We supply packing lines for food and household goods. Our customers' operators still stack cartons by hand, so we want our own palletizing robot arm, complete with its gripper.

1. Payload: 80 kg at the tool face, with the gripper counted in. Cartons together weigh up to 50 kg.
2. Cartons: two of 400 × 300 mm or one of 600 × 400 mm at a time, up to 300 mm high, set down tight against their neighbours.
3. Pallets: 1,200 × 800 mm, long side towards the robot and 0.7 m from its turning axis. Stacks end 1.6 m above the floor. Stations lie up to 150° to either side.
4. The infeed conveyor points at the robot and may slope by 10°. Cartons are set down level, turned as the pattern asks.
5. Half a turn with full load within 2 s; set-down repeats within ±1 mm.
6. It is bolted to a concrete floor, on at most 0.9 × 0.9 m, and weighs at most 1,000 kg.
7. The tool face follows ISO 9409-1-80-6-M8, for customers' own grippers.
8. Supply: three-phase 400 V, 4.5 kW, and air at 6 bar. The control cabinet is bought separately.
9. Dusty halls, occasional splashes: IP54.
10. In a power cut neither arm nor carton may fall, and work resumes without a search for position.
11. A worn wrist or motor is exchanged on site within four hours.
12. 300 a year, at a works cost of about €25,000 without the cabinet.
13. We machine, weld, cut gears, bend sheet and assemble. Foundries of every kind, forges, moulders, extruders, heat treaters and drive suppliers are within reach.

The designer's answer:

**What the pallet asks of the arm**

1. **The far top carton sets the links.** The farthest pair of cartons is centred 0.7 + 0.8 − 0.15 = 1.35 m out and 0.2 m aside, so 1.37 m from the turning axis. To carry a 300 mm carton over a finished stack, the gripper's lips must reach 1.9 m. They hang 0.769 m under the wrist centre. Links of 870 mm and 1,025 mm (with a 210 mm rise) span 1.916 m from a shoulder 145 mm forward. With the shoulder 1.3 m above the floor, the lips reach about 2.0 m there.

2. **A pedestal is cheaper than longer links.** Standing on the floor, the shoulder would be at 0.54 m and the links would have to span 2.46 m. Every drive would grow. A 760 mm pedestal of welded plate does the same job.

3. **Five driven axes.** A parallel linkage keeps the tool level with one motor fewer, but can't follow a conveyor that slopes by 10°. A sixth axis along the forearm adds a motor and reducer that no requirement uses. So the axes are swing, shoulder, elbow, pitch and roll.

**Turning fast without tearing the cables**

4. **Drives.** Cycloidal reducers have little backlash, and their own bearings carry the joints, with one more bearing on the pitch axis. Most planetary gearheads would need separate large bearings.

| Axis | Ratio | Motor | Rated / peak N m |
|---|---|---|---|
| Swing | 119 | 5 kW | 2,548 / 6,370 |
| Shoulder | 162 | 5 kW | 4,200 / 9,310 |
| Elbow | 156 | 2.4 kW | 1,800 / 4,000 |
| Pitch | 103 | 0.85 kW | 412 / 1,029 |
| Roll | 53 | 0.85 kW | 122 / 244 |

The payload asks 80 × 9.81 × 1.916 = 1,504 N m of the shoulder and 80 × 9.81 × 1.046 = 821 N m of the elbow. With the links' weight I estimate 3,650 and 1,550 N m. Half a turn at 170°/s, accelerating at 5 rad/s², takes 180/170 + 2.97/5 = 1.65 s. At an estimated 500 kg m² that needs 2,500 N m.

5. **The swing motor stands beside the axis.** A motor on the axis would save two gears but block the cable way. A 24-tooth pinion drives an 84-tooth gear on a hollow 34:1 reducer. Held only at the ends of the 178 mm tube, the harness would twist by 180/0.178 = 1,011° a metre. A clamp on a bar inside the pedestal gives a straight 0.6 m, so 300° a metre, within the 360° of torsion cable.

6. **The swing stop tips over.** A fixed block can't allow ±180°. A lug on the head tips a 25 × 40 mm steel dog onto a buffer at 181°; in a crash the dog bends over the pocket's rim and is replaced.

**Keeping weight off the elbow**

7. **Wrist motors sit at the elbow, behind the forearm.** At the wrist, their 16.2 kg would add 16.2 × 9.81 × 0.89 = 141 N m to the elbow, over half its remaining margin. A steel tube drives pitch through the forearm, and a Ø17 shaft inside it drives roll. Both end in splines, so the wrist slides off after eight screws.

8. **Iron below, aluminium above.** Base, turning head and lower arm are ductile iron. Elbow housing, forearm and wrist fork are A356, heat-treated to T6, because their weight loads two joints. The small wrist base is iron, for its bearing seats and threads. The lower arm stands on one side, so the shoulder and elbow motors can be drawn out on the other. It is a hollow casting with 22 mm walls and 16 mm radii where it steps to its hubs.

9. **The wrist carries a load hung low.** Cartons of 55 kg hang 0.92 m under the pitch axis. With gripper, flange and fork that makes 62.9 kg m. At 15 m/s² sideways it asks 62.9 × 15 = 944 N m of pitch, only 8% under its peak, so the gripper has to be weighed before release. The roll reducer's bearing sees about 50.5 × 15 = 758 N m of tilt against a catalogue 1,660, which is why it is as large as the pitch reducer.

**Gripping cartons that touch**

10. **Suction from above.** Side clamps need a gap between cartons. Twelve Ø120 cups hang in two rows under a sheet frame; their lips stand 24 mm below it, so neighbours don't touch the frame. At 0.6 bar a cup sealing on Ø105 holds 520 N. A 600 mm carton covers eight, or 4,160 N. Moving 55 kg at 15 m/s² with a friction of 0.5 asks 55 × 15/0.5 + 55 × 9.81 = 2,190 N. Tilting, with the carton's centre 0.15 m below the lips, adds 55 × 15 × 0.15/(4 × 0.124) = 250 N to each cup of one row: with the weight, 317 of its 520 N. Whether 0.6 bar holds on porous board has to be tested. Flow valves shut the uncovered cups.

**Processes at 300 a year**

- Large links: sand-cast round cores. Steel dies of this size would be spread over too few pieces. Draft is 2° on most faces, with 3 mm of stock on machined ones.
- Pedestal: cut plate, welded; its top is ground afterwards, so that welding distortion doesn't reach the base.
- Gripper plates, cable cover and brackets: laser-cut sheet with few bends, without tooling.
- Gears: 16MnCr5, case-hardened. Spur gears are hobbed. Mitre teeth are straight and milled, then lapped in pairs: cheaper than spiral teeth, but louder.
- Shafts, spacers and cartridges: turned.
- Bought: motors with brakes and battery-backed encoders (safety-rated on all but the wrist motors), reducers, fourteen ball bearings, seals, connectors, ejector, valves and cups.

**Cables and air**

- Power and signal plugs differ in size throughout, so they can't be crossed.
- Two trunks run up the lower arm to a junction box on the elbow, which feeds three motors.
- A Ø34 hose takes air and valve wires to the gripper, with a retractor for its slack.

**Assembly**

1. Weld the pedestal, with the clamp bar in before the last wall, and anchor it.
2. Join swing reducer, head and base; lower them onto the pedestal and add the swing motor.
3. Add the shoulder drive, the lower arm, then the elbow housing with its drive.
4. Fit both long shafts to the forearm, screw it on and insert the wrist motors.
5. Build and shim the wrist on the bench; slide it onto the splines.
6. Draw in the harness, close its clamp through the pedestal's hand hole with the swing at zero, then fit hose and gripper.
7. Fill with grease and set the encoder zeros with a pin gauge.

**Check against the brief**

| Need | Verdict |
|---|---|
| 80 kg payload, 50 kg cartons | Met by calculation: an estimated 24.5 kg gripper leaves 55 kg; grip on porous board is open |
| Carton sizes, tight stacking | Met for pairs: the cups span 780 × 244 mm and stand 24 mm below the frame. Open for a 600 mm carton: the outer cups overhang it by 90 mm and land on its neighbours; if a trial shows that they drag them, these cups need a valve of their own |
| Pallet and stack | Met: 2.0 m at the far carton, 1.9 needed; the nearest row folds the elbow to about 150° of its 160° |
| Stations at 150° | Met: ±180°; the outermost cartons need about 172° |
| 10° slope | Met: with a level forearm and the tool tilted by 10°, pitch uses at most 100° of its 125°; roll turns ±360° for the pattern |
| Half a turn in 2 s | Met by calculation: 1.65 s at the pallet's reach |
| ±1 mm | To be tested |
| Floor space, mass | Met: 760 × 760 mm, 882 kg. The pull of its eight M20 anchors on the concrete is still to be calculated |
| Tool face | Met: six M8 on Ø80, pilot Ø100, recess Ø50, pin Ø8 |
| 400 V, 4.5 kW | Voltage met; power to be tested over a work cycle. Swing alone peaks at 2,500 × 2.97 = 7.4 kW, so the cabinet must buffer that |
| 6 bar air | Met: the ejector is rated for it |
| IP54 | To be tested |
| Power cut | Arm, position and a pair of 400 mm cartons to be tested: spring brakes, a battery for the encoders and a check valve provide for them. Not met for a 600 mm carton if the air fails too: four uncovered flow valves leak 4 × 7 = 28 l/min into a 2.7-litre beam, so the check valve holds it only for seconds. The ejector, which runs without current, needs an air receiver behind a non-return valve, sized for the time it takes to get the carton down |
| Exchange in four hours | To be tested |
| €25,000 | Not costed; sand castings, welded plate, untooled sheet and straight mitres serve it, but suppliers' prices must be added up before release |

Trade-offs I accept, and one more point that stays open:

- With 55 kg of cartons, full swing speed holds only to a radius of 1.7 m. At full reach it drops to 155°/s. The pallet needs 1.37 m.
- Open: shoulder and elbow stops bear the drives' peak torque, not a full-speed crash. So their motors have safety-rated encoders, as has the swing motor, which is the same as the shoulder's. They need a cabinet, yet to be agreed with the buyer, that slows both joints ahead of the stops to what the pads can absorb; that speed has to be worked out, and costs time near the ends of travel.
- With the hose fitted, the program must keep its end from passing under the forearm.
- The harness loop hangs about 0.45 m below the base, so the wired arm travels on its pedestal or over a well.

I haven't put the air receiver into the model that follows, and I release it only with that, with the speed at the stops and the anchors' pull worked out, the gripper weighed and the prices added up.

design.py (build123d, millimetres) builds the pieces and their assembly, and ends with product, the parts list, where each made piece names the folder of its shop programs. Its other words: bodies: what moves as one, the first standing still; joins: how the copies of a body hold; joints: a tree, each at 0 in the pose drawn; stops: copies that meet at the end of a range; couples: gears, screws, belts and cables; followers: pushed along until they touch; cables: drawn only; order: each copy with the way it comes from, and how far; show: about six seconds of the product at work; stands: false if it is held, hung or bolted down; mounted: what a wall, door or bench holds; pushed: stays until it is moved on; yearly: how many are made in a year; spec: the ratings, loads, sizes and flows of such a product; drives: what moves each axis; tools: tool points with their payload. Part 1 of 5:

FILE: design.py
"""Five-axis palletizing robot for 80 kg, on its pedestal, with a vacuum gripper for cartons.

Each link is drawn in a frame of its own: x forward, y to the robot's left (the motor side), z up."""

import math
from bisect import bisect
from collections import namedtuple
from functools import cache
from itertools import accumulate

from build123d import *


# ---------------------------------------------------------------- how sizes are written down

WAYS = {"+X": (1, 0, 0), "-X": (-1, 0, 0), "+Y": (0, 1, 0), "-Y": (0, -1, 0), "+Z": (0, 0, 1), "-Z": (0, 0, -1)}
# way: where the face looks; level: its coordinate on that axis; spots, centre: the two other coordinates.
Holes = namedtuple("Holes", "way level spots d depth tap seat rise ream", defaults=(0, 0, 0, False))
Seat = namedtuple("Seat", "way centre d mouth floor lead", defaults=(0,))
Gear = namedtuple("Gear", "module teeth start end play", defaults=(0.05,))  # play: how much each tooth is thinned
Spline = namedtuple("Spline", "teeth minor major")  # the shaft's teeth; bore and root of the socket
Motor = namedtuple("Motor", "side flange corner pilot circle bolt shaft reach shoulder tap frame brake back cap socket")
Key = namedtuple("Key", "width height sunk length")
COARSE = {3: 0.5, 4: 0.7, 5: 0.8, 6: 1, 8: 1.25, 10: 1.5, 12: 1.75, 16: 2, 20: 2.5}


def ring(circle, count, start=0, centre=(0, 0)):
    return [polar(circle / 2, start + 360 * k / count, centre) for k in range(count)]


def polar(radius, angle, centre=(0, 0)):
    return centre[0] + radius * math.cos(math.radians(angle)), centre[1] + radius * math.sin(math.radians(angle))


def both(*spots):
    """The spots and their mirror images in the first coordinate."""
    return [(side * u, v) for u, v in spots for side in (1, -1)]


def corners(u, v):
    return both((u, v), (u, -v))


def oblong(u0, u1, v0, v1, radius=0):
    return [(u0, v0, radius), (u1, v0, radius), (u1, v1, radius), (u0, v1, radius)]


def centred(width, height, radius=0):
    return oblong(-width / 2, width / 2, -height / 2, height / 2, radius)


def tapped(way, level, spots, d, depth, through=0, pitch=0):
    """Tapped holes: drilled three pitches deeper than the thread, or through so much metal."""
    pitch = pitch or COARSE[d]
    return Holes(way, level, spots, round(d - pitch, 1), through or depth + 3 * pitch, (d, pitch, depth))


def zero_hole(way, level, spot, depth=9):
    """One of the two reamed holes, on either side of a joint, that a pin gauge enters only at the axis's home position"""
    return Holes(way, level, [spot], 6, depth, ream=True)


def steps(start, *lengths):
    """(radius, z) along a stepped round: from start, each (diameter, to z)."""
    ends = [start, *(z for _, z in lengths)]
    return [(d / 2, z) for (d, end), begin in zip(lengths, ends) for z in (begin, end)]


def profile(outer, inner=None, edge=0.5):
    """Half section of a turned piece, with its square outside corners chamfered."""
    points = [Vector(p) for p in (*outer, *(inner or [(0, outer[0][1]), (0, outer[-1][1])])[::-1])]
    out = []
    for a, p, b in zip(points[-1:] + points, points, points[1:] + points[:1]):
        u, v = (p - a).normalized(), (b - p).normalized()
        size = min(edge, 0.4 * (p - a).length, 0.4 * (b - p).length)
        out += [p - u * size, p + v * size] if size and p.X and u.cross(v).Z > 0.999 and abs(u.X * u.Y) < 1e-6 else [p]
    return [(round(p.X, 3), round(p.Y, 3)) for p in out]


def cone_point(along, above):
    """(radius, z) of a mitre gear: so far from the apex on the pitch cone, and so far above it."""
    return (along + above) * math.sqrt(0.5), (along - above) * math.sqrt(0.5)


def mitre_cone(teeth):
    return MITRE_MODULE * teeth * math.sqrt(0.5)


def mitre_blank(teeth, face, front, hub, bore):
    """Front cone, tip cone and back cone of a mitre gear with its apex at the origin; then hub and bore."""
    heel = mitre_cone(teeth)
    toe = heel - face
    outer = [cone_point(toe, MITRE_TIP * toe / heel), cone_point(heel, MITRE_TIP), *steps(heel * math.sqrt(2) - hub[0][0] / 2, *hub)]
    return profile(outer, [(toe * math.sqrt(2) - front, front), *steps(front, *bore)], 0.3)


# ---------------------------------------------------------------- axes and pose

PEDESTAL_H = 760
SHOULDER = (145, 540)  # forward of the swing axis, above the base face
LOWER_ARM = 870
FOREARM, FOREARM_RISE = 1025, 210
FLANGE_DROP = 190  # to suit the roll reducer
SWING, LEAN, DROOP, ROLL = 20, 12, 32, -62
# Limits: shoulder from upright, elbow from the stretched arm, pitch from the forearm; forward and down count positive.
LIMITS = {"swing": (-180, 180), "shoulder": (-90, 135), "elbow": (-35, 160), "pitch": (-125, 125), "roll": (-360, 360)}
OVERRUN, PAD_D, PAD_T = 2, 60, 20  # the stops stand so many degrees beyond the limits; at peak torque a pad bears 17 MPa at most
DRAFT = 2
STOCK = 3  # on the machined faces of castings
SLIP, TIGHT = 0.04, 0.02  # a pilot is so much under its bore; a bore so much under the bearing or dowel that is pressed in
ROOMY = 0.12  # large pilot bores that locate no gear are so much over size; those that do are H7
BEND = 1.5  # inside radius of bent sheet, in thicknesses
CENTRE = (0, 0)

# ---------------------------------------------------------------- motors, keys, bearings

LARGE_MOTOR = Motor(side=180, flange=18, corner=226, pilot=114.3, circle=200, bolt=12, shaft=32, reach=50, shoulder=9, tap=8, frame=108, brake=142, back=182, cap=96, socket=32)
ELBOW_MOTOR = Motor(side=130, flange=12, corner=165, pilot=110, circle=145, bolt=8, shaft=22, reach=45, shoulder=7, tap=6, frame=120, brake=156, back=184, cap=68, socket=23)
WRIST_MOTOR = ELBOW_MOTOR._replace(frame=96, brake=132, back=160)
KEYS = {32: Key(10, 8, 5, 32), 30: Key(5, 5, 3, 14), 22: Key(6, 6, 3.5, 28), 15: Key(5, 5, 3, 14), 12: Key(4, 4, 2.5, 10)}  # DIN 6885 A, by shaft
BEARINGS = {6001: (12, 28, 8), 6002: (15, 32, 9), 6818: (90, 115, 13), 6906: (30, 47, 9), 6908: (40, 62, 12), 6912: (60, 85, 13)}
RACEWAY = 1  # depth of the groove in an inner ring, drawn square
SIGNAL_SOCKET, SOCKET_H, SOCKET_SPREAD = 16, 8, 24  # threaded sockets on a motor's back, so many degrees to each side; no power socket has a signal socket's size
PLUG_WALL, PLUG_AXIS, PLUG_REACH = 4, 22, 30
CORD, GROOVE_W, GROOVE_DEEP = 3, 4, 2.5  # O-rings are squeezed 15 to 17%
GASKET_T, GASKET_SET = 1, 0.8  # flat gaskets, free and squeezed
PORT = dict(d=10, pitch=1)  # grease ports, M10 x 1

# ---------------------------------------------------------------- pedestal and base

FOOT_SIDE, FOOT_T = 760, 25
TOP_SIDE, TOP_T, TOP_CORNER = 490, 29.6, 30
WALL_T, WALL_TOP, WALL_LEAN = 10, 430, 5
WALL_H = PEDESTAL_H - TOP_T - FOOT_T
WALL_BOTTOM = WALL_TOP + 2 * WALL_H * math.tan(math.radians(WALL_LEAN))
ANCHORS = Holes("+Z", FOOT_T, corners(335, 230) + corners(230, 335), 22, FOOT_T)
BASE_FOOT, BASE_FOOT_T = (456, 390), 32
BASE_SEAT, BASE_DECK, BASE_REAR = 145, 112, -235
BASE_BOLTS = Holes("+Z", BASE_FOOT_T - 2, corners(198, 130) + corners(150, 166), 22, BASE_FOOT_T - 2, seat=40, rise=3)
BASE_JACK_TAPS = tapped("+Z", BASE_FOOT_T, corners(203, 170), 10, BASE_FOOT_T, BASE_FOOT_T)  # to lift it off its dowels
BASE_DOWELS = Holes("-Z", 0, [(195, 0), (-195, 0)], 12, 18, ream=True)
PEDESTAL_TAPS = tapped("+Z", TOP_T, BASE_BOLTS.spots, 20, TOP_T, TOP_T)
PEDESTAL_DOWELS = BASE_DOWELS._replace(way="+Z", level=TOP_T, d=12 - TIGHT)
BOX_W, BOX_H, BOX_L, BOX_WALL, BOX_FLOOR, BOX_Z = 200, 168, 120, 14, 12, 98  # connector box
WINDOW_W, WINDOW_H, WINDOW_Z = 128, 72, 64  # cable tunnel
ENTRY, ENTRY_AT = (122, 64, 12), (0, 28)  # cable entry plate on the box's floor
ENTRY_HOLES = Holes("+Z", BOX_FLOOR, both((55, ENTRY_AT[1])), 5.5, BOX_FLOOR)
EARTH_TAP = tapped("+Z", BOX_FLOOR - 1, [(36, -40)], 6, BOX_FLOOR - 1, BOX_FLOOR - 1)._replace(seat=28, rise=3)
# The harness: diameter and place in the cable tube
HARNESS = {"swing": (15, (-11, 15)), "shoulder": (15, (11, 15)), "trunk": (16, (0, 2)), "swing encoder": (7, (-17, -3)), "shoulder encoder": (7, (18, -1)),
           "signal trunk": (10, (10, -13)), "air": (10, (-3, -17)), "valve": (5, (-14, -14))}
GLANDS = {name: (2 * y, ENTRY_AT[1] + x) for name, (_, (x, y)) in HARNESS.items()}
LOOM_CLAMP = (ENTRY[0], 52, 20)  # its clamp behind the box's floor
LOOM_DROP, LOOM_BEND = 90, 80  # so far behind the swing axis it goes down into the pedestal, and turns up again with this radius
BOX_SCREWS = Holes("+Z", 10, both((72, 54), (72, -26)), 9, 10, seat=15, rise=3)
BOX_TAPS = tapped("+Z", BOX_L, corners(88, 56) + [(0, 72), (0, -72)], 5, 12)
PLATE_T, PLATE_SIZE = 3, (BOX_W - 5, BOX_H - 5, 10)
BOX_MOUTH = (BOX_W - 2 * BOX_WALL - 6, BOX_H - 2 * BOX_WALL - 6, 10)
BASE_SOCKETS = [(45, 10), (-45, 10)]  # power and signal, on the connector plate
POWER_INLET, SIGNAL_INLET = (50, 56), (32, 40)  # threads of neck and shell: neither plug fits the other's socket
AIR_INLET, AIR_THREAD, AIR_ENDS, AIR_SOCKET = (0, 46), (20, 1), (-22, 22), 18  # bulkhead union: place, thread, ends, depth of its push-in sockets
PLATE_EARTH_TAP = tapped("+Z", PLATE_T, [(48, 54)], 6, PLATE_T, PLATE_T)
BOARD, BOARD_AT, BOARD_LIFT = (64, 36), (-36, -44), 7
BOARD_T, BOARD_HOLES = 1.6, corners(28, 14)
BOARD_PLUGS = {"battery": (-17, -11), "in": (12, -11), "swing": (-16, 10), "shoulder": (-2, 10), "trunk": (14, 10)}
BATTERY, BATTERY_AT, BATTERY_HOLES = (52, 18, 20), (40, -45), both((32, 0))  # its holder comes out through the plate

# ---------------------------------------------------------------- swing axis, heights above the base face

SKIRT, DECK, MOTOR_PAD = 198, 287, 292
GEAR_ROOM_TOP, HEAD_PAD_T = 267, 34
SWING_MOTOR_AT = (-135, 0)
SWING_OUT_D, SWING_PILOT, SWING_FLANGE_D, SWING_FLANGE = 260, 300, 347, 172
SWING_OUT_SCREWS = Holes("-Z", BASE_DECK + 2, ring(200, 9, 20), 17.5, BASE_SEAT - BASE_DECK - 2, seat=28, rise=3)
SWING_CASE_SCREWS = Holes("-Z", SWING_FLANGE, ring(324, 16, 11.25), 13.5, SKIRT - SWING_FLANGE)
SWING_PLAY = 0.08  # the mesh binds if its centres close by 0.22; motor pilot and bearing seat let them close by 0.04
CENTRE_GEAR = Gear(2.5, 84, 242, 262, SWING_PLAY)
SWING_PINION = Gear(2.5, 24, -51, -29, SWING_PLAY)
# The centre gear's teeth lie between the reducer's own bearing and a 6818 in the head, with the lip seal above it
CENTRE_BEARING, CENTRE_JOURNAL, CENTRE_PILOT = CENTRE_GEAR.end + 2, BEARINGS[6818][0] + TIGHT, (90, 251)
CENTRE_HUB_END, SWING_SEAL_TOP, DECK_BOSS = CENTRE_BEARING + BEARINGS[6818][2], 286.5, 291
CENTRE_GEAR_SCREWS = Holes("+Z", CENTRE_GEAR.end - 7, ring(108, 6), 6.6, 13, seat=11, rise=7)
CENTRE_GEAR_BLANK = profile(steps(CENTRE_GEAR.start, (215, CENTRE_GEAR.end), (95, CENTRE_BEARING), (CENTRE_JOURNAL, CENTRE_HUB_END)), steps(CENTRE_GEAR.start, CENTRE_PILOT, (78, CENTRE_HUB_END)))
SWING_PINION_BLANK = profile(steps(-51, (65, -29), (50, -9)), steps(-51, (32, -9)))
SWING_BORE, TUBE_COLLAR = 76, BASE_SEAT - 3  # the reducer traps the cable tube's collar
TUBE_BORE, TUBE_TOP = 62, 290
CABLE_TUBE = profile(steps(BASE_DECK, (70.06, TUBE_COLLAR), (80, BASE_SEAT - 0.2), (SWING_BORE - 0.1, 168), (74, 260), (70, TUBE_TOP)), steps(BASE_DECK, (TUBE_BORE, TUBE_TOP)), 1)
# The harness twists in its straight run on the axis, from a clamp on a bar across the pedestal to the top of the cable tube
TWIST_L, TWIST_CLAMP, TWIST_PEG = 600, (96, 30, 60), (12, 8)
TWIST_Z = TUBE_TOP - TWIST_L - TWIST_CLAMP[1] / 2
TWIST_SCREWS = Holes("+Z", TWIST_CLAMP[2], both((38, 0)), 6.6, TWIST_CLAMP[2])
CLAMP_BAR_H, CLAMP_BAR_T = 40, 10
CLAMP_BAR_L = WALL_BOTTOM - 2 * (WALL_T + (PEDESTAL_H + TWIST_Z - FOOT_T) * math.tan(math.radians(WALL_LEAN)) + 0.1)
HAND_HOLE, HAND_HOLE_AT = 200, (0, 410)  # in the pedestal's far wall, in front of the clamp
# Swing stop: a lug on the head tips a dog over in a pocket of the base. At 181 degrees the dog meets a buffer, at 183 the pocket's rim, where the
# drive's peak torque stresses it with 240 of its 345 MPa. In a crash it bends over the rim at 75 kN, takes up 3 kJ with the buffer, and jams between
# lug and base. Its pin bears 130 kN then, a third of what shears it, and is drawn by its thread to change the dog
DOG_X, DOG_Z, DOG_T, DOG_W, DOG_L = -207, 120, 25, 40, 118
DOG_LEAN, DOG_LANDS, DOG_RIM = 23, 28, 40  # its lean on the buffer and on the rim; the rim's distance from the pin
DOG_PIN, DOG_BUFFER, DOG_BUFFER_AT, DOG_ROOM = (20, 60), (25, 30), 60, 1
DOG_SEAT = DOG_W / 2 + DOG_BUFFER[1]
SWING_DOG = [(-DOG_W / 2, -DOG_W / 2, 18), (DOG_W / 2, -DOG_W / 2, 18), (DOG_W / 2, DOG_L, 8), (-DOG_W / 2, DOG_L, 8)]
POCKET_SIDE = [(25, -30, 0), (25, 0, 20), (*polar(DOG_W / 2, -DOG_LANDS, polar(DOG_RIM, 90 - DOG_LANDS)), 6),
               *((*polar(DOG_SEAT, -DOG_LEAN, polar(DOG_BUFFER_AT + edge, 90 - DOG_LEAN)), 2) for edge in (-15, 14)), (104, 66, 0)]
DOG_POCKET = [*POCKET_SIDE, *((-u, v, r) for u, v, r in POCKET_SIDE[::-1])]
SWING_LUG = [(-9, SKIRT + 1, 8), (9, SKIRT + 1, 8), (32, 262), (-32, 262)]

# ---------------------------------------------------------------- turning head and shoulder, y from the middle plane

HEAD_R, HEAD_FACE, HEAD_WALL = 152, -48, 104
HEAD_CHEEK = [(240, 246, 36), (364, 850, HEAD_R), (-180, 520, 215), (-168, 246, 40)]
HEAD_CROWN = [(330, 42), (130, 104), (-200, 124)]  # the cheek's outer face, seen from above
HEAD_LUG, HEAD_LUG_END = [(52, 242, 22), (249, 242, 28), (128, 372, 40), (52, 372, 30)], -320
MOTOR_BASE_PILOT, SHOULDER_MOTOR_FACE = 240, -43
ZERO_LUG = (175, 130)  # radius and angle of the shoulder's two homing lugs
SHOULDER_PILOT, SHOULDER_OUT_D, SHOULDER_FLANGE_D = 255, 222, 295
SHOULDER_STACK = (68, 106, 136, 190, 199)  # reducer, to the right: input end, flange from and to, nose, output face
SHOULDER_CASE_SCREWS = Holes("+Z", SHOULDER_STACK[2], ring(276, 16, 11.25), 13.5, SHOULDER_STACK[2] - SHOULDER_STACK[1])
MOTOR_BASE = profile(steps(-SHOULDER_MOTOR_FACE, (MOTOR_BASE_PILOT - SLIP, -HEAD_FACE), (300, SHOULDER_STACK[1])),
                     steps(-SHOULDER_MOTOR_FACE, (LARGE_MOTOR.pilot, 48), (54, 57), (65, 66), (SHOULDER_PILOT, SHOULDER_STACK[1])), 1)

# ---------------------------------------------------------------- lower arm: rows of z, x from and to, y from and to, fullness, parting

ARM_PARTING = -170
ARM_ROWS = [(*row, 5, ARM_PARTING) for row in [
    (20, -138, 138, -208, -72), (160, -128, 118, -205, -70), (300, -116, 98, -205, -72), (460, -100, 88, -211, -80),
    (600, -76, 96, -225, -108), (740, -80, 120, -237, -125), (860, -118, 116, -241, -128)]]  # behind the elbow ring the back flares into the hub
ARM_WALL = 22
ARM_LEDGE, ARM_BLEND = 110, 16  # so far from each axis the arm steps down to its hub, with this radius in the corner
ARM_OUTER = (-226, -250)  # outer faces of the two hubs
ARM_CORE_HOLES = (250, 425, 510)
HORN_REACH = 162  # behind the elbow, a horn on the hub meets the pad that ends the forearm's way up
HORN = [(-90, LOWER_ARM), (-HORN_REACH - 32, LOWER_ARM, 4), (-HORN_REACH - 32, LOWER_ARM - 34, 16), (-60, LOWER_ARM - 84)]
SHOULDER_OUT_SCREWS = Holes("-Y", ARM_OUTER[0] + 2, ring(184, 12, 15), 17.5, 25, seat=28, rise=3)
ELBOW_OUT_SCREWS = Holes("-Y", ARM_OUTER[1] + 2, ring(146, 12, 15, (0, LOWER_ARM)), 13.5, 20, seat=22, rise=3)
ARM_PORTS = [tapped("-Y", level, both((34, z)), depth=wall, through=wall, **PORT) for level, z, wall in zip(ARM_OUTER, (0, LOWER_ARM), (24, 19))]
ARM_FLAT = -147  # where the gate is milled off
DUCT_Y, DUCT_W, DUCT_FROM, DUCT_TO, DUCT_T = -292, 164, -110, 615, 2  # cable cover
DUCT_TAPS = tapped("-Y", DUCT_Y, both((52, 230), (52, 595)), 6, 18)
ARM_CLAMP_TAPS = [tapped("-Y", -240, [(0, 350)], 6, 18), tapped("-Y", -264, [(40, 655)], 6, 18)]  # for the trunks: inside the cover, and above it
ARM_SPARE_TAP = tapped("+Y", -78, [(-45, 385)], 8, 12)._replace(seat=18, rise=5)  # for the user's equipment

# ---------------------------------------------------------------- elbow and forearm

ELBOW_R, ELBOW_NEAR, ELBOW_PARTING, ELBOW_MOTOR_FACE = 125, -42, -84, -100
ELBOW_PILOT, ELBOW_OUT_D, ELBOW_FLANGE_D = 202, 179, 238
ELBOW_STACK = (124, 154, 178, 220, 228)
ELBOW_CASE_SCREWS = Holes("+Z", ELBOW_STACK[2], ring(221, 12, 15), 11, ELBOW_STACK[2] - ELBOW_STACK[1])
CASE_REAR, CASE_FLOOR, CASE_FRONT, FOREARM_END = 215, 240, 290, 890  # gear case and forearm, forward of the elbow
# The neck from the ring to the gear case, as side outlines: the web, the block on its right, and the haunch that spreads under the case to the left.
# Each kN at the wrist stresses the housing with 23 MPa at most, downward or sideways: 40 MPa at rated torque and 90 at peak, where T6 yields at 165.
ELBOW_WEB = [(20, -117, 20), (112, -104, 16), (204, 54, 60), (286, 144, 10), (286, 200, 6), (212.5, 200), (212.5, 170, 10), (-10, 118, 20)]
ELBOW_BLOCK = [(0, 110, 4), (104, 44, 6), (138, 106, 6), (222, 80, 10), (284, 148, 10), (284, 204, 6), (213, 204), (211, 168, 10)]
ELBOW_HAUNCH = {-52: [(92, 72, 10), (176, 24, 30), (283, 146, 10), (283, 204, 6), (214, 204), (213, 167, 10), (72, 134, 10)],
                20: [(160, 118, 10), (218, 96, 30), (282, 150, 10), (282, 204, 6), (214, 204), (213, 164, 10), (152, 143, 10)],
                66: [(208, 148, 3), (232, 138, 30), (281, 164, 8), (281, 204, 6), (217, 204), (216, 163, 3), (204, 159, 3)],
                128: [(226, 184, 2), (240, 183, 30), (281, 184, 6), (281, 204, 6), (226, 204), (225, 194, 2), (219, 191, 2)]}
# The neck is a box: its core is borne through two holes, one to the right and one forward
NECK_ROOM = {**dict.fromkeys((-124, -68), [(156, 116, 5), (214, 100, 10), (252, 136, 4), (152, 134, 5)]), -54: [(122, 82, 10), (182, 62, 16), (250, 134, 4), (104, 116, 10)],
             16: [(190, 120, 4), (216, 112, 8), (238, 134, 3), (188, 132, 4)]}
NECK_TONGUE = [(100, 76, 6), (114, 108, 10), (166, 118), (166, 132), (64, 112, 4)]  # the room reaches on toward the ring
NECK_CORE_HOLES = [Seat("-Y", (238, 130), 28, -165, -100), Seat("+X", (-56, 116), 26, CASE_FRONT, 210)]
CASE_OUTLINE = [(0, -69, 300), (45, -68, 40), (151, -22, 26), (151, 121, 28), (0, 124, 300), (-151, 121, 28), (-151, -22, 26), (-45, -68, 40)]  # about the shafts
CASE_SPOTS = both((28, -54), (104, -27), (136, 40), (69, 107))
WRIST_MOTORS = both(polar(80, 30))  # pitch motor on the left, roll motor on the right
FOREARM_SCREWS = Holes("-X", CASE_REAR + 14, [(y, z + FOREARM_RISE) for y, z in CASE_SPOTS], 9, CASE_FRONT - CASE_REAR - 14, seat=17, rise=115)
FOREARM_WASHER = (8.4, 16, 1.6)
CARRIER_Z = 346  # equipment pad
CARRIER_TAPS = tapped("+Z", CARRIER_Z, [(x, y) for x in (233, 272) for y in (30, 100)], 8, 14)
# Rows of x, top, bottom, half width and fullness, about the shafts.
FOREARM_ROWS = [(x, -top, -bottom, -half, half, n, 0) for x, top, bottom, half, n in [
    (300, 115, -56, 143, 3.1), (335, 114, -54, 135, 3), (385, 108, -44, 92, 3), (445, 100, -35, 60, 3.2), (520, 92, -32, 50, 3.5),
    (640, 82, -34, 49, 4), (740, 74, -45, 53, 4.5), (800, 69, -56, 57, 4), (860, 64, -63, 63, 2.2)]]
FOREARM_WALL, FOREARM_FLANGE, COLLAR_D, COLLAR_FROM = 9, 31, 144, 835

# ---------------------------------------------------------------- wrist; turned pieces are measured from the apex of their mitre pair

MITRE_MODULE, MITRE_TIP, MITRE_ROOT, MITRE_PLAY = 2.5, 2.25, 3, 0.06
SMALL_MITRE, LARGE_MITRE = (14, 6), (20, 6)  # teeth, face width
SHIM = 0.5  # a shim for each mitre is chosen to set its mesh
NOSE, NECK_D, BARREL = FOREARM - FOREARM_END, 76, 44  # wrist base: its rear face, its neck, half its length along the pitch axis
NECK_SPIGOT = NECK_D - SLIP
WRIST_SCREWS = Holes("+X", 13 - NOSE, corners(*polar(55, 35)) + corners(*polar(55, 70)), 9, 13)  # each comes out past the fork
WRIST_DOWELS = Holes("-X", -NOSE, ring(110, 2, 90), 8, 13, ream=True)
PITCH_PILOT, PITCH_FLANGE_D, PITCH_SPIGOT, COVER_PILOT = 136, 159, 60, 124
PITCH_STACK = (50, 66, 86, 98)  # reducer case: face, flange from and to, back
# At a friction of 0.116, ten M10 with 41 kN each hold the carrier to 1850 N m, and sixteen M6 with 12 kN the case to 1650: with a quarter of their
# preload lost, still more than the 1120 N m that the motor can give. Beside each face's pilot a diamond pin keeps the wrist's zero in a crash
PITCH_OUT_R, PITCH_PIN_ANGLE, PITCH_CASE_CIRCLE = 39, 165, 148
PITCH_OUT_SCREWS = Holes("+Z", 90, [polar(PITCH_OUT_R, a) for a in range(-135, 136, 30)], 11, 90 - BARREL, seat=17, rise=12)
PITCH_OUT_DOWELS = Holes("-Z", BARREL, [polar(PITCH_OUT_R, side * PITCH_PIN_ANGLE) for side in (1, -1)], 8, 9, ream=True)
PITCH_CASE_SCREWS = Holes("+Z", 96, ring(PITCH_CASE_CIRCLE, 16, 11.25), 6.6, 30)
PITCH_CASE_DOWELS = Holes("-Z", PITCH_STACK[1], ring(PITCH_CASE_CIRCLE, 2), 6, 11, ream=True)
INPUT_BEARINGS = (42, 102)  # of the pitch reducer's input gear: in the carrier's centre bore, and in the cover
CROSS_DROP = 82  # cross shaft under the pitch axis
CHEEK_IN, CHEEK_FLOOR, CHEEK_OUT, SIDE_COVER_T = 47, 65.5, 97, 10
FORK_BEARING, FORK_SEAL = 53, (60, 75, 5)
CHEEK = [(38, -142, 14), (62, -90, 30), (62, 26, 16), (30, 61, 16), (-30, 61, 16), (-62, 26, 16), (-62, -90, 30), (-38, -142, 14)]
CHEEK_ROOM_D = 92
CHEEK_TAPS = tapped("+Y", CHEEK_OUT, both((27, 48), (53.5, -20), (53.5, -75), (30, -129)), 5, 12)
# The roll reducer is of the pitch reducer's size. Its main bearing allows 1660 N m of tilt, and 3320 in an emergency stop
ROLL_PILOT, ROLL_FLANGE_D, ROLL_BACK = COVER_PILOT, PITCH_FLANGE_D, (104, 60)  # the back of its case: across, and to where
ROLL_STACK = (38, 72, 92, 94)  # reducer: top, flange from and to, output face
ROLL_CASE_SCREWS = Holes("+Z", ROLL_STACK[2], PITCH_CASE_SCREWS.spots, 6.6, ROLL_STACK[2] - ROLL_STACK[1])
FORK_DRUM_D, FORK_DRUM_WALL = 120, 6
FORK_BELL = [(FORK_DRUM_D / 2, -125), (66.5, -137), (80.5, -147)]  # the drum flares out to the reducer's flange, and clears the forearm's collar
CARTRIDGE_SEAT, CARTRIDGE_END, CARTRIDGE_BEARINGS = 40, 68, (30, 53)
CARTRIDGE_SCREWS = Holes("+Z", CARTRIDGE_END, ring(50, 4, 45), 5.5, CARTRIDGE_END - BARREL)
CARTRIDGE = profile(steps(28, (CARTRIDGE_SEAT - SLIP, BARREL), (60, FORK_BEARING + BEARINGS[6912][2] + 0.3), (66, CARTRIDGE_END)), steps(28, (24, 30), (28, CARTRIDGE_END)))
CARTRIDGE_GROOVE = (29.4, 61, 62.3)  # DIN 472 - 28
MITRE_SHAFT = profile(steps(15.5, (12, 38), (16, 53), (12, 87.5)))
SMALL_MITRE_BLANK = mitre_blank(*SMALL_MITRE, 15, [(22, 27), (19, 30 - SHIM)], [(12, 30 - SHIM)])
MITRE_WHEEL_BLANK = mitre_blank(*LARGE_MITRE, 23, [(44, 34), (26, INPUT_BEARINGS[0] - SHIM)], [(15, INPUT_BEARINGS[0] - SHIM)])
PINION_BEARINGS, PINION_THREAD, PINION_END = (46, 88), (40, 1.5), 114
# The wrist is an exchange unit: it slides off both long shafts, which stay in the forearm. Their splines are 20 degree involutes, greased
PITCH_SPLINE, ROLL_SPLINE = Spline(Gear(0.8, 38, 96, PINION_END), 29, 32.4), Spline(Gear(0.6, 18, 72, 86, 0.06), 10, 12.3)
CHIP_ROOM = (33, 92, PITCH_SPLINE.teeth.start)
MITRE_PINION_BLANK = mitre_blank(*LARGE_MITRE, 24, [(45, PINION_BEARINGS[0]), (40, PINION_END)], [(26, 30), (28, CHIP_ROOM[1]), (PITCH_SPLINE.minor, PINION_END)])
PINION_RELIEF = (37.6, 99, 102)
PINION_JOURNAL, PINION_NUT = 40 + TIGHT, PINION_BEARINGS[1] + BEARINGS[6908][2]
SPACER_L = PINION_BEARINGS[1] - PINION_BEARINGS[0] - BEARINGS[6908][2]
SPACER = profile(steps(0, (46, SPACER_L)), steps(0, (40.1, SPACER_L)))
# The outer rings slide into the neck, each followed by a spacer, and a circlip takes the mitres' thrust. Shims at both ends of this stack set the mesh
OUTER_SPACER, OUTER_SPACERS = profile(steps(0, (62 - SLIP, SPACER_L)), steps(0, (55.5, SPACER_L))), [z + BEARINGS[6908][2] for z in PINION_BEARINGS]
NECK_SHIMS = (PINION_BEARINGS[0] - SHIM, OUTER_SPACERS[1] + SPACER_L)
BEARING_NUT = profile(steps(0, (46, 3), (52, 12)), steps(0, (40, 12)))
WRIST_SPUR = Gear(2, 41, 74, 88)
WRIST_SPUR_BLANK = profile(steps(61, (19, 64), (26, 74), (86, 88)), steps(61, (12, 88)))
PITCH_GEAR, ROLL_GEAR = Gear(2, 45, 739, 753), Gear(2, 45, 763, 777)
TUBE_BEARING, TUBE_SEALS, TUBE_SEAL, SHAFT_BEARING = 720, (148, 712), (32, 45, 7), 785
TUBE_CIRCLIP = TUBE_BEARING + BEARINGS[6906][2]
PITCH_GEAR_BLANK = profile(steps(TUBE_CIRCLIP, (38, 739), (94, 753)), steps(TUBE_CIRCLIP, (30, 753)))
ROLL_GEAR_BLANK = profile(steps(763, (94, 777), (26, 782), (19, SHAFT_BEARING)), steps(763, (12, SHAFT_BEARING)))
# The tube is located by its rear bearing; its pilot enters the pinion before the teeth do
PITCH_TUBE = profile(steps(68, (28 - SLIP, PITCH_SPLINE.teeth.start), (32, TUBE_BEARING), (30, 759)), steps(68, (20, 759)))
TUBE_RUN_OUT, STUB_RUN_OUT = (28, PINION_END, 126), (9.2, 62, ROLL_SPLINE.teeth.start)  # for the hob
TUBE_GROOVE = (28.6, 753, 754.6)  # DIN 471 - 30
# The roll stub runs in the pinion, and its point finds the socket in the roll shaft, which floats 0.5 each way between it and the elbow housing
STUB_POINT = 90
ROLL_STUB = profile([*steps(15.5, (12, 38), (16, 53), (12, ROLL_SPLINE.teeth.end)), (4.5, ROLL_SPLINE.teeth.end), (2.5, STUB_POINT)])
ROLL_SOCKET = Holes("-Z", ROLL_SPLINE.teeth.start, [CENTRE], ROLL_SPLINE.minor, STUB_POINT + 0.5 - ROLL_SPLINE.teeth.start)
ROLL_SOCKET_END = ROLL_SPLINE.teeth.end + 1
ROLL_SHAFT = profile(steps(ROLL_SOCKET.level, (17, 763), (12, 792.5)))
MITRE_KEY, SPUR_KEY, PITCH_GEAR_KEY, ROLL_GEAR_KEY, WHEEL_KEY = 23, 70, 743.5, 772, 33
PITCH_PINION, ROLL_PINION = Gear(2, 35, -72, -56), Gear(2, 35, -48, -32)
PITCH_PINION_BLANK, ROLL_PINION_BLANK = (profile(steps(g.start, (74, g.end), (36, -7)), steps(g.start, (22, -7))) for g in (PITCH_PINION, ROLL_PINION))
PITCH_COVER = profile([(83, 86), (83, 96), (67, 96), (67, 106), (58, 114)], [*steps(86, (COVER_PILOT, INPUT_BEARINGS[1]), (28, 111)), (0, 111), (0, 114)], 1)  # the input gear's bearing floats in it
# Tool flange to ISO 9409-1-80-6-M8: pilot 100, recess 50, dowel 8.
FLANGE_T = FLANGE_DROP - CROSS_DROP - ROLL_STACK[3]
TOOL_FLANGE = profile(steps(0, (100, FLANGE_T), (40 - SLIP, FLANGE_T + 3)), steps(0, (50, 6), (22, FLANGE_T + 3)))
# Twelve screws clamp it with 180 kN: the face opens at 2600 N m and slips at 670 N m. A diamond pin clocks it on the carrier.
FLANGE_SCREWS = Holes("-Z", 7, ring(64, 12, 15), 6.6, FLANGE_T - 7, seat=11, rise=7)
CARRIER_DOWEL = Holes("+Z", FLANGE_T, [(-34, 0)], 5 - TIGHT, 4.5, ream=True)
FLANGE_ZERO = zero_hole("-X", -50, (0, FLANGE_T / 2), 7)
FLANGE_TAPS = tapped("-Z", 0, ring(80, 6, 30), 8, FLANGE_T, FLANGE_T)
FLANGE_DOWEL = Holes("-Z", 0, [polar(40, 0)], 8 - TIGHT, 10, ream=True)

# ---------------------------------------------------------------- gripper, z up from the tool flange, so negative below it

ADAPTER_H, DECK_T = 17, 10
ADAPTER = profile(steps(-ADAPTER_H, (230, -1), (110, 0), (50 - SLIP, 5)), steps(-ADAPTER_H, (34, 5)), 1)
ADAPTER_SCREWS = Holes("-Z", -ADAPTER_H, FLANGE_TAPS.spots, 9, ADAPTER_H)
ADAPTER_TAPS = tapped("-Z", -ADAPTER_H, ring(196, 6), 10, 16, 16)
FRAME_L, FRAME_W, FRAME_H, CHEEK_T, CHEEK_LIP = 916, 280, 528, 4, 44
FRAME_TOP = -ADAPTER_H - DECK_T
# Windows of a cheek: x from and to, depth under the top plate from and to, corner radius.
FRAME_WINDOWS = [(-345, -27, 58, 200, 35), (82, 247, 40, 70, 14), (85, 410, 140, 210, 24), (-440, -394, 100, 158, 6), (-364, 364, 275, 455, 30), (-130, -118, 26, 52, 5)]
CHEEK_HOLE = (-8, 30)
LIP_EDGE, LIP_PITCH = 25, 54  # beside the adapter the cheeks' lips carry the cartons, so there the screws stand close
FRAME_SCREWS = [(x, side * (FRAME_W / 2 - LIP_EDGE)) for x in (-400, *((k - 2.5) * LIP_PITCH for k in range(6)), 400) for side in (1, -1)]
TIE = 30
TIES = both((438, 462), (438, 189))  # the lower pair carries the suction beam
BULKHEAD_X, BULKHEAD_W = TIES[-2][0] - TIE / 2 - CHEEK_T, (184, 110)  # its inner face; its width at the top plate and from the upper tie down
BEAM_W, BEAM_H, BEAM_WALL, CAP_T, CAP_RIM = 150, 30, 4, 16, 5
BEAM_L = 2 * TIES[-2][0] - CAP_T
BEAM_TOP = FRAME_TOP - TIES[0][1] - TIE / 2 - CAP_RIM
# The cups' lips stand 24 below the cheeks, so cartons of any height, from 250 wide, are set down tight against their neighbours. At 0.6 bar of vacuum
# a cup holds 520 N on its sealed diameter of 105, and a flow valve shuts each one that is left open. Two 400 mm cartons hang on twelve cups,
# one of 600 mm on eight
CUPS, CUP_D, CUP_H = [spot for x in (70, 200, 330) for spot in corners(x, 62)], 120, 28
FLOW_VALVE_H = 12
EJECTOR_AT, EJECTOR_H, GAUGE_AT, VALVE_SOCKET = (-200, 45), 62, (-52, 0), (28, 0)
STANDPIPE_D, STANDPIPE_BORE, STANDPIPE_L = 30, 18, 273  # it carries the ejector up behind the cheek's window
HOSE_D, HOSE_STUD, HOSE_FOOT, AIR_HOLE, AIR_HOLE_D = 34, 10, (-24, 135), (116, 72), 30
CARRIER = (70, 350, -100, 165, 122)  # x from and to, right edge, outer face, depth of the side plate
JUNCTION_AT, JUNCTION_HOLES, CARRIER_NOTCH = (141, -55), corners(62, 32), 212
RETRACTOR_AXIS, RETRACTOR_ENDS = (65, 392), (60, 300)
GUIDE_X, GUIDE_Y, GUIDE_Z, GUIDE_R = 712, 36, 92, 46
BRACKET_W, BRACKET_T = 36, 6


# ---------------------------------------------------------------- sketches and features


def on(way, level, spot=CENTRE):
    """The plane of a face that looks that way, with its origin at the spot."""
    at = list(spot)
    at.insert("XYZ".index(way[1]), level)
    return Plane(tuple(at), x_dir=(0, 1, 0) if way[1] == "X" else (1, 0, 0), z_dir=WAYS[way])


def at(way, level, spot=CENTRE):
    return on(way, level, spot).location


def places(holes, lift=0):
    return [at(holes.way, holes.level, spot) * Pos(0, 0, lift) for spot in holes.spots]


def half(points, plane=Plane.XY):
    """Sketch of a half section (radius, z) beside the plane's normal."""
    return Face(Wire.make_polygon([plane.from_local_coords((r, 0, z)) for r, z in points]))


def outline(points, plane=Plane.XY):
    """Sketch of a polygon whose corners (u, v, radius) may be rounded."""
    flat, bends = [Vector(p[0], p[1]) for p in points], []
    for a, p, b, given in zip(flat[-1:] + flat, flat, flat[1:] + flat[:1], points):
        u, v, r = (a - p).normalized(), (b - p).normalized(), given[2] if len(given) > 2 else 0
        angle = math.radians(u.get_angle(v)) / 2
        bends.append([p + u * (r / math.tan(angle)), p + (u + v).normalized() * (r / math.sin(angle) - r), p + v * (r / math.tan(angle))] if r else [p])
    edges = []
    for bend, following in zip(bends, bends[1:] + bends[:1]):
        edges += [Edge.make_three_point_arc(*bend)] if len(bend) > 1 else []
        edges.append(Edge.make_line(bend[-1], following[0]))
    return plane * Face(Wire(edges))


def spin(points, plane=Plane.XY, mode=Mode.ADD):
    """Revolves a half section, whose corners may be rounded, about the plane's normal."""
    sketch = outline(points, Plane(plane.origin, x_dir=plane.x_dir, z_dir=-plane.y_dir))
    revolve(sketch, Axis(plane.origin, plane.z_dir), mode=mode)


def bore(*seats):
    """Machined faces, recesses and bores, with the lead-in chamfer at the mouth."""
    for seat in seats:
        r, depth = seat.d / 2, abs(seat.mouth - seat.floor)
        mouth = [(r, -seat.lead), (r + seat.lead, 0)] if seat.lead else [(r, 0)]
        spin([(0, -depth), (r, -depth), *mouth, (0, 0)], on(seat.way, seat.mouth, seat.centre), Mode.SUBTRACT)


def drill(*patterns, frame=Location()):
    """Patterns of plain, counterbored, reamed or tapped holes."""
    for holes in patterns:
        r = holes.d / 2
        wall = [(r, -holes.depth), (r, 0)]
        if holes.tap:
            d, _, length = holes.tap
            wall = [(r, -holes.depth), (r, -length)] * (length < holes.depth) + [(d / 2, -length), (d / 2, 0)]
        if holes.seat:
            wall += [(holes.seat / 2, 0), (holes.seat / 2, holes.rise)]
        cutter = Solid.revolve(half([(0, -holes.depth), *wall, (0, holes.rise)]), 360, Axis.Z)
        add([frame * place * cutter for place in places(holes)], mode=Mode.SUBTRACT)


def face_grooves(*seats):
    """O-ring grooves in a flat face; d is their outside."""
    for seat in seats:
        spin(oblong(seat.d / 2 - GROOVE_W, seat.d / 2, -GROOVE_DEEP, 0), on(seat.way, seat.mouth, seat.centre), Mode.SUBTRACT)


def groove(d, start, end, into):
    """A ring groove to the diameter d, from the diameter into."""
    spin(oblong(min(d, into) / 2, max(d, into) / 2, start, end), mode=Mode.SUBTRACT)


def key_seat(shaft, z):
    key = KEYS[shaft]
    plane = Plane((shaft / 2 - key.sunk, 0, z), x_dir=(0, 0, 1), z_dir=(1, 0, 0))
    extrude(slot_sketch(key.length, key.width, plane), key.height, mode=Mode.SUBTRACT)


def keyway_top(shaft):
    return shaft / 2 + KEYS[shaft].height - KEYS[shaft].sunk + 0.3


def keyway(shaft, blank):
    low, high = min(z for _, z in blank), max(z for _, z in blank)
    width = KEYS[shaft].width
    extrude(outline(oblong(0, keyway_top(shaft), -width / 2, width / 2), Plane.XY.offset(low)), high - low, mode=Mode.SUBTRACT)


def slot_sketch(length, width, plane):
    with BuildSketch(plane) as sketch:
        SlotOverall(length, width)
    return sketch.sketch


def hexagon(flats, z):
    return outline(ring(flats / math.cos(math.pi / 6), 6), Plane.XY.offset(z))


def tooth_angle(module, teeth, radius, play):
    """Half the angle, in radians, that a 20 degree involute tooth takes up at that radius."""
    base = module * teeth / 2 * math.cos(math.radians(20))
    involute = lambda angle: math.tan(angle) - angle
    return (math.pi / 2 - play / module) / teeth + involute(math.radians(20)) - involute(math.acos(min(base / radius, 1)))


def cut_teeth(gear):
    """Involute spur teeth, the first on +x."""
    pitch = gear.module * gear.teeth / 2
    radii = [pitch + gear.module * h for h in (-1.25, 0, 1.1)]
    flank = [(r, math.degrees(tooth_angle(gear.module, gear.teeth, r, gear.play))) for r in radii]
    left, right = [polar(r, a) for r, a in flank], [polar(r, 360 / gear.teeth - a) for r, a in flank]
    mouth = Edge.make_three_point_arc(left[2], polar(radii[2], 180 / gear.teeth), right[2])
    gap = Face(Wire([Edge.make_three_point_arc(*left), mouth, Edge.make_three_point_arc(*right[::-1]), Edge.make_line(right[0], left[0])]))
    gaps = [Pos(0, 0, gear.start) * Rot(0, 0, 360 * k / gear.teeth) * gap for k in range(gear.teeth)]
    extrude(gaps, gear.end - gear.start, dir=(0, 0, 1), mode=Mode.SUBTRACT)


def socket_outline(spline):
    """The bore of a splined hub, with a gap on +x."""
    module, teeth = spline.teeth[:2]
    flank = [(d / 2, math.degrees(tooth_angle(module, teeth, d / 2, 0))) for d in (spline.minor, module * teeth, module * (teeth + 1), spline.major)]
    return [polar(r, 360 * k / teeth + side * a) for k in range(teeth) for side in (-1, 1) for r, a in flank[::-side]]


def cut_socket(spline, end):
    extrude(outline(socket_outline(spline), Plane.XY.offset(spline.teeth.start)), end - spline.teeth.start, mode=Mode.SUBTRACT)


def mitre_gap(teeth, scale):
    """One flank of the tooth gap on +x, at root, pitch cone and tip; scale is 1 on the back cone."""
    heel, flank = mitre_cone(teeth), []
    virtual = 2 * heel / MITRE_MODULE
    for above in (-MITRE_ROOT, 0, MITRE_TIP + 0.3):
        r, z = cone_point(heel, above)
        angle = (math.pi / virtual - tooth_angle(MITRE_MODULE, virtual, heel + above, MITRE_PLAY)) * math.sqrt(2)
        flank.append(Vector(r * math.cos(angle), r * math.sin(angle), z) * scale)
    return flank


def mitre_section(teeth, scale):
    """The gap's section, laid into the plane that touches the back cone."""
    normal = Vector(1, 0, 1).normalized()
    left = [p * (mitre_cone(teeth) * scale / p.dot(normal)) for p in mitre_gap(teeth, scale)]
    right = [Vector(p.X, -p.Y, p.Z) for p in left]
    return Wire([Edge.make_three_point_arc(*left), Edge.make_line(left[2], right[2]), Edge.make_three_point_arc(*right[::-1]), Edge.make_line(right[0], left[0])])


def cut_mitre_teeth(teeth, face):
    gap = Solid.make_loft([mitre_section(teeth, 0.98 - face / mitre_cone(teeth)), mitre_section(teeth, 1.02)], True)
    add([Rot(0, 0, 360 * (k + 0.5) / teeth) * gap for k in range(teeth)], mode=Mode.SUBTRACT)

def section(x, y0, y1, z0, z1, n, mid, slope, side):
    """The outline across X at x: y0 to y1 wide at height mid, z0 to z1 high. n: 2 an ellipse, 3 full, 6 nearly square; (above, below) if they differ. Both halves lean in from mid by slope, the draft."""
    y, half, edges = (y0 + y1) / 2, (y1 - y0) / 2, []
    for high, power in zip((z1 - mid, z0 - mid), n if isinstance(n, tuple) else (n, n)):
        if abs(high) < 1e-6:
            edges.append(Edge.make_line((x, y1, mid), (x, y0, mid)))
            continue
        lean = min(slope * abs(high), 0.6 * half)
        turns = [k * math.pi / 400 for k in range(401)]
        rise = [abs(math.sin(t)) ** (2 / power) if 0 < k < 400 else 0 for k, t in enumerate(turns)]
        fine = [Vector(x, y + (half - lean * r) * math.copysign(abs(math.cos(t)) ** (2 / power), math.cos(t)), mid + high * r) for t, r in zip(turns, rise)]
        run = [0, *accumulate((b - a).length for a, b in zip(fine, fine[1:]))]
        spots = [(bisect(run, s := run[-1] * k / 12) - 1, s) for k in range(1, 12)]
        points = [fine[0], *(fine[i] + (fine[i + 1] - fine[i]) * ((s - run[i]) / (run[i + 1] - run[i])) for i, s in spots), fine[-1]]
        ways = [Vector(0, -lean, way * high).normalized() * (run[-1] / 12) for way in (1, -1)]
        edges.append(Edge.make_spline(points, ways, parameters=list(range(13)), scale=False))
    return Wire([edges[side < 0], Edge.make_line((x, y0, mid), (x, y1, mid))] if side else edges)


def even(rows):
    """Rows at even steps, on curves that pass through the given ones and never overshoot them: a loft through uneven sections bulges."""
    flat = [(*r[:5], *(r[5] if isinstance(r[5], tuple) else (r[5], r[5])), r[6]) for r in rows]
    steps = [math.hypot(b[0] - a[0], max(abs(v - u) for u, v in zip(a[1:5], b[1:5]))) for a, b in zip(flat, flat[1:])]
    rates = [[(v - u) / h for u, v in zip(a, b)] for a, b, h in zip(flat, flat[1:], steps)]
    slopes = [rates[0], *([2 * p * q / (p + q) if p * q > 0 else 0 for p, q in zip(a, b)] for a, b in zip(rates, rates[1:])), rates[-1]]
    out, count = [], min(max(round(sum(steps) / 15), 20), 40)
    for i in range(count):
        s, k = i * sum(steps) / (count - 1), 0
        while k < len(steps) - 1 and s > steps[k]:
            s, k = s - steps[k], k + 1
        t, h = s / steps[k], steps[k]
        r = [(1 + 2 * t) * (1 - t) ** 2 * a + t * (1 - t) ** 2 * h * p + t * t * (3 - 2 * t) * b + t * t * (t - 1) * h * q for a, b, p, q in zip(flat[k], flat[k + 1], slopes[k], slopes[k + 1])]
        out.append((*r[:5], (r[5], r[6]), r[7]))
    return out


def body(rows, plane, wall=0.0):
    """A smooth solid along the plane's x through rows (x, y0, y1, z0, z1, n, mid); with wall, the room inside it."""
    if wall:
        slope = lambda k, i: (rows[min(k + 1, len(rows) - 1)][i] - rows[max(k - 1, 0)][i]) / (rows[min(k + 1, len(rows) - 1)][0] - rows[max(k - 1, 0)][0])
        rows = [(r[0], *(r[i] + wall * math.hypot(1, slope(k, i)) * (1 if i % 2 else -1) for i in range(1, 5)), *r[5:]) for k, r in enumerate(rows)]
    return Solid.make_loft([plane * section(*r, math.tan(math.radians(DRAFT)), 0) for r in even(rows)])


def inset(points, by):
    """An anticlockwise outline drawn in all round."""
    flat, out = [Vector(p[0], p[1]) for p in points], []
    for a, p, b, given in zip(flat[-1:] + flat, flat, flat[1:] + flat[:1], points):
        m, n = (Vector(0, 0, 1).cross(side).normalized() for side in (p - a, b - p))
        q = p + (m + n) * (by / (1 + m.dot(n)))
        out.append((q.X, q.Y, *(max(r - by, 2) for r in given[2:] if r)))
    return out


def drafted(points, parting, end, taper=DRAFT):
    """A side outline (x, z) drawn out with draft from y = parting to y = end."""
    far = inset(points, abs(end - parting) * math.tan(math.radians(taper)))
    loft([outline(points, on("-Y", parting)), outline(far, on("-Y", end))], ruled=True)


def boss(way, root, spot, d, height):
    """A drafted round boss, d across at its top."""
    spin([(0, 0), (d / 2 + height * math.tan(math.radians(DRAFT)), 0), (d / 2, height), (0, height)], on(way, root, spot))


def stop_face(pivot, angle, side, reach, half_width, y=-160):
    """Seat of a pad that meets the lower arm's front (side 1) or back (-1), so far from the pivot, when the arm stands at that angle."""
    return Pos(pivot[0], 0, pivot[1]) * Rot(0, angle, 0) * at("-X" if side > 0 else "+X", side * (half_width + PAD_T), (y, reach))


def beside_pad(face, side, out):
    """A rounded corner of a side outline: at one edge of a pad's seat, and so far out from it."""
    p = (face * Pos(0, side * PAD_EDGE, out)).position
    return p.X, p.Z, 5


# ---------------------------------------------------------------- castings: skin, cored rooms, machining

BASE_SEATS = [Seat("+Z", CENTRE, 290, BASE_SEAT + 12, BASE_SEAT + 5), Seat("+Z", CENTRE, SWING_OUT_D + ROOMY, BASE_SEAT + 5, BASE_SEAT, 1),
              Seat("+Z", CENTRE, 81, BASE_SEAT, TUBE_COLLAR), Seat("+Z", CENTRE, 70, TUBE_COLLAR, BASE_DECK - 1, 1)]
BASE_BOX_TAPS = tapped("-X", BASE_REAR, [(y, BOX_Z - z) for y, z in BOX_SCREWS.spots], 8, 16)
DOG_PIN_HOLE = Holes("-X", BASE_REAR, [(0, DOG_Z)], DOG_PIN[0] - TIGHT, DOG_PIN[1] + 1, ream=True)
DOG_PIVOT = at("+X", DOG_X, (0, DOG_Z))
DOG_SEATS = [DOG_PIVOT * Rot(0, 0, -side * DOG_LEAN) * at(way, side * DOG_SEAT, (DOG_BUFFER_AT, 0)) for way, side in (("-X", 1), ("+X", -1))]
BUFFER_TAP = tapped("+Z", 0, [CENTRE], 6, 12)
BASE_ZERO = zero_hole("+Y", 186, (0, 176), 10)


@cache
def base_skin():
    with BuildPart() as skin:
        extrude(outline(centred(*BASE_FOOT, 42), Plane.XY.offset(-STOCK)), BASE_FOOT_T + STOCK, taper=DRAFT)
        fillet(skin.edges().group_by(Axis.Z)[-1], 4)
        spin([(0, 20), (190, 20), (185, 186, 3), (0, 186)])
        extrude(outline(oblong(BASE_REAR - 9, -130, -106, 106, 12), Plane.XY.offset(-STOCK)), 187, taper=DRAFT)  # cable tunnel
        spin([(0, 138), (176, 138, 4), (178, 190), (0, 190)], mode=Mode.SUBTRACT)
        extrude(outline([(200, 138), (200, 200), (50, 200), (130, 138)], on("-Y", 200)), 400, mode=Mode.SUBTRACT)  # the rim falls away at the front
        boss("+Z", 130, CENTRE, 280, BASE_SEAT + 5 + STOCK - 130)
        extrude(outline(oblong(120, 224, -98, 98, 16), Plane.XY.offset(20)), 114, taper=DRAFT)  # front buttress
        split(bisect_by=on("+X", BASE_REAR - STOCK))
        fillet([edge for edge in skin.edges().filter_by_position(Axis.Z, BASE_FOOT_T - 0.1, BASE_FOOT_T + 0.1) if edge.is_interior], 5)
    return skin.part


@cache
def base_room():
    with BuildPart() as room:
        spin([(0, -STOCK), (146, -STOCK), (142, BASE_DECK, 16), (32, BASE_DECK), (30, 190), (0, 190)])
        extrude(outline(centred(WINDOW_W, WINDOW_H, 12), on("-X", -120, (0, WINDOW_Z))), 160)
        extrude(outline([(100, 36), (198, 36, 12), (196, BASE_DECK - 4, 12), (100, BASE_DECK - 4)], on("-Y", 72)), 144)
        extrude(outline(DOG_POCKET, Plane(DOG_PIVOT)), DOG_T / 2 + DOG_ROOM, both=True)
    return room.part


def make_base():
    with BuildPart() as base:
        add(base_skin())
        add(base_room(), mode=Mode.SUBTRACT)
        split(bisect_by=Plane.XY)
        split(bisect_by=on("+X", BASE_REAR))
        bore(*BASE_SEATS)
        drill(BASE_BOLTS, BASE_JACK_TAPS, BASE_DOWELS, SWING_OUT_SCREWS, BASE_BOX_TAPS, DOG_PIN_HOLE, BASE_ZERO)
        for seat in DOG_SEATS:
            drill(BUFFER_TAP, frame=seat)
    return base.part


@cache
def connector_box_skin():
    with BuildPart() as skin:
        extrude(outline(centred(BOX_W, BOX_H, 12), Plane.XY.offset(-STOCK)), BOX_L + 2 * STOCK, taper=1.2)
        mouth = outline(centred(*BOX_MOUTH), Plane.XY.offset(BOX_L + STOCK))
        extrude(-mouth, BOX_L + STOCK - BOX_FLOOR, taper=1.2, mode=Mode.SUBTRACT)
        fillet(skin.edges().filter_by_position(Axis.Z, BOX_FLOOR - 1, BOX_FLOOR + 1), 3)
        extrude(-outline(centred(ENTRY[0] - 28, ENTRY[1] - 16, 8), on("+Z", BOX_FLOOR + 1, ENTRY_AT)), 20, taper=DRAFT, mode=Mode.SUBTRACT)
    return skin.part


def make_connector_box():
    with BuildPart() as box:
        add(connector_box_skin())
        split(bisect_by=Plane.XY)
        split(bisect_by=on("-Z", BOX_L))
        drill(BOX_SCREWS, BOX_TAPS, ENTRY_HOLES, EARTH_TAP)
    return box.part


HEAD_BEARING, HEAD_RELIEF = Seat("-Z", CENTRE, BEARINGS[6818][1], CENTRE_BEARING + 1, CENTRE_HUB_END, 1), Seat("-Z", CENTRE, 102, CENTRE_HUB_END, CENTRE_HUB_END + 1)
HEAD_SEAL, HEAD_DATUM = Seat("-Z", CENTRE, 85, HEAD_RELIEF.floor, SWING_SEAL_TOP, 0.5), Seat("-Z", CENTRE, 78, SWING_SEAL_TOP - STOCK, DECK_BOSS + 1, 0.5)
HEAD_UNDER = [Seat("-Z", CENTRE, 384, SKIRT - 8, SKIRT), Seat("-Z", CENTRE, SWING_PILOT, SKIRT, 232, 1), HEAD_BEARING, HEAD_RELIEF, HEAD_SEAL, HEAD_DATUM]
HEAD_ABOVE = [Seat("+Z", SWING_MOTOR_AT, LARGE_MOTOR.pilot, MOTOR_PAD, MOTOR_PAD - 5, 1)]
HEAD_SIDE = [Seat("-Y", SHOULDER, 2 * HEAD_R + 6, HEAD_FACE - 8, HEAD_FACE), Seat("-Y", SHOULDER, MOTOR_BASE_PILOT + ROOMY, HEAD_FACE, HEAD_FACE + 6, 1)]
HEAD_PAD = 172
HEAD_CASE_TAPS = tapped("-Z", SKIRT, SWING_CASE_SCREWS.spots, 12, 22)
HEAD_MOTOR_SPOTS = sorted(ring(LARGE_MOTOR.circle, 4, 45, SWING_MOTOR_AT))
HEAD_OUTER_TAPS = tapped("+Z", MOTOR_PAD, HEAD_MOTOR_SPOTS[:2], 12, 15, HEAD_PAD_T)
HEAD_INNER_TAPS = tapped("+Z", MOTOR_PAD, HEAD_MOTOR_SPOTS[2:], 12, 15, 18)  # they stop short of the grease room
HEAD_RING_TAPS = tapped("-Y", HEAD_FACE, ring(276, 16, 11.25, SHOULDER), 12, 26)
HEAD_PORTS = tapped("+Z", DECK, [(-28, -100), (-28, 72)], depth=DECK - GEAR_ROOM_TOP, through=DECK - GEAR_ROOM_TOP, **PORT)
HEAD_FORK_TAPS = tapped("-Y", HEAD_WALL, [(x, z) for x in (-70, -120) for z in (360, 430)], 10, 28, 28)  # for the forklift bracket
HEAD_CABLE_HOLE = Holes("+Y", HEAD_WALL, [(88, 338)], 56, 34, seat=66, rise=16)  # the shoulder motor's plugs pass it
HEAD_VENT = Holes("-Y", -46, [(100, 322)], 9, 25)  # drains the cheek and takes a hold-down screw
HEAD_HOSE_TAP = tapped("-Y", -186, [(0, 252)], HOSE_STUD, 13)._replace(seat=40, rise=5)
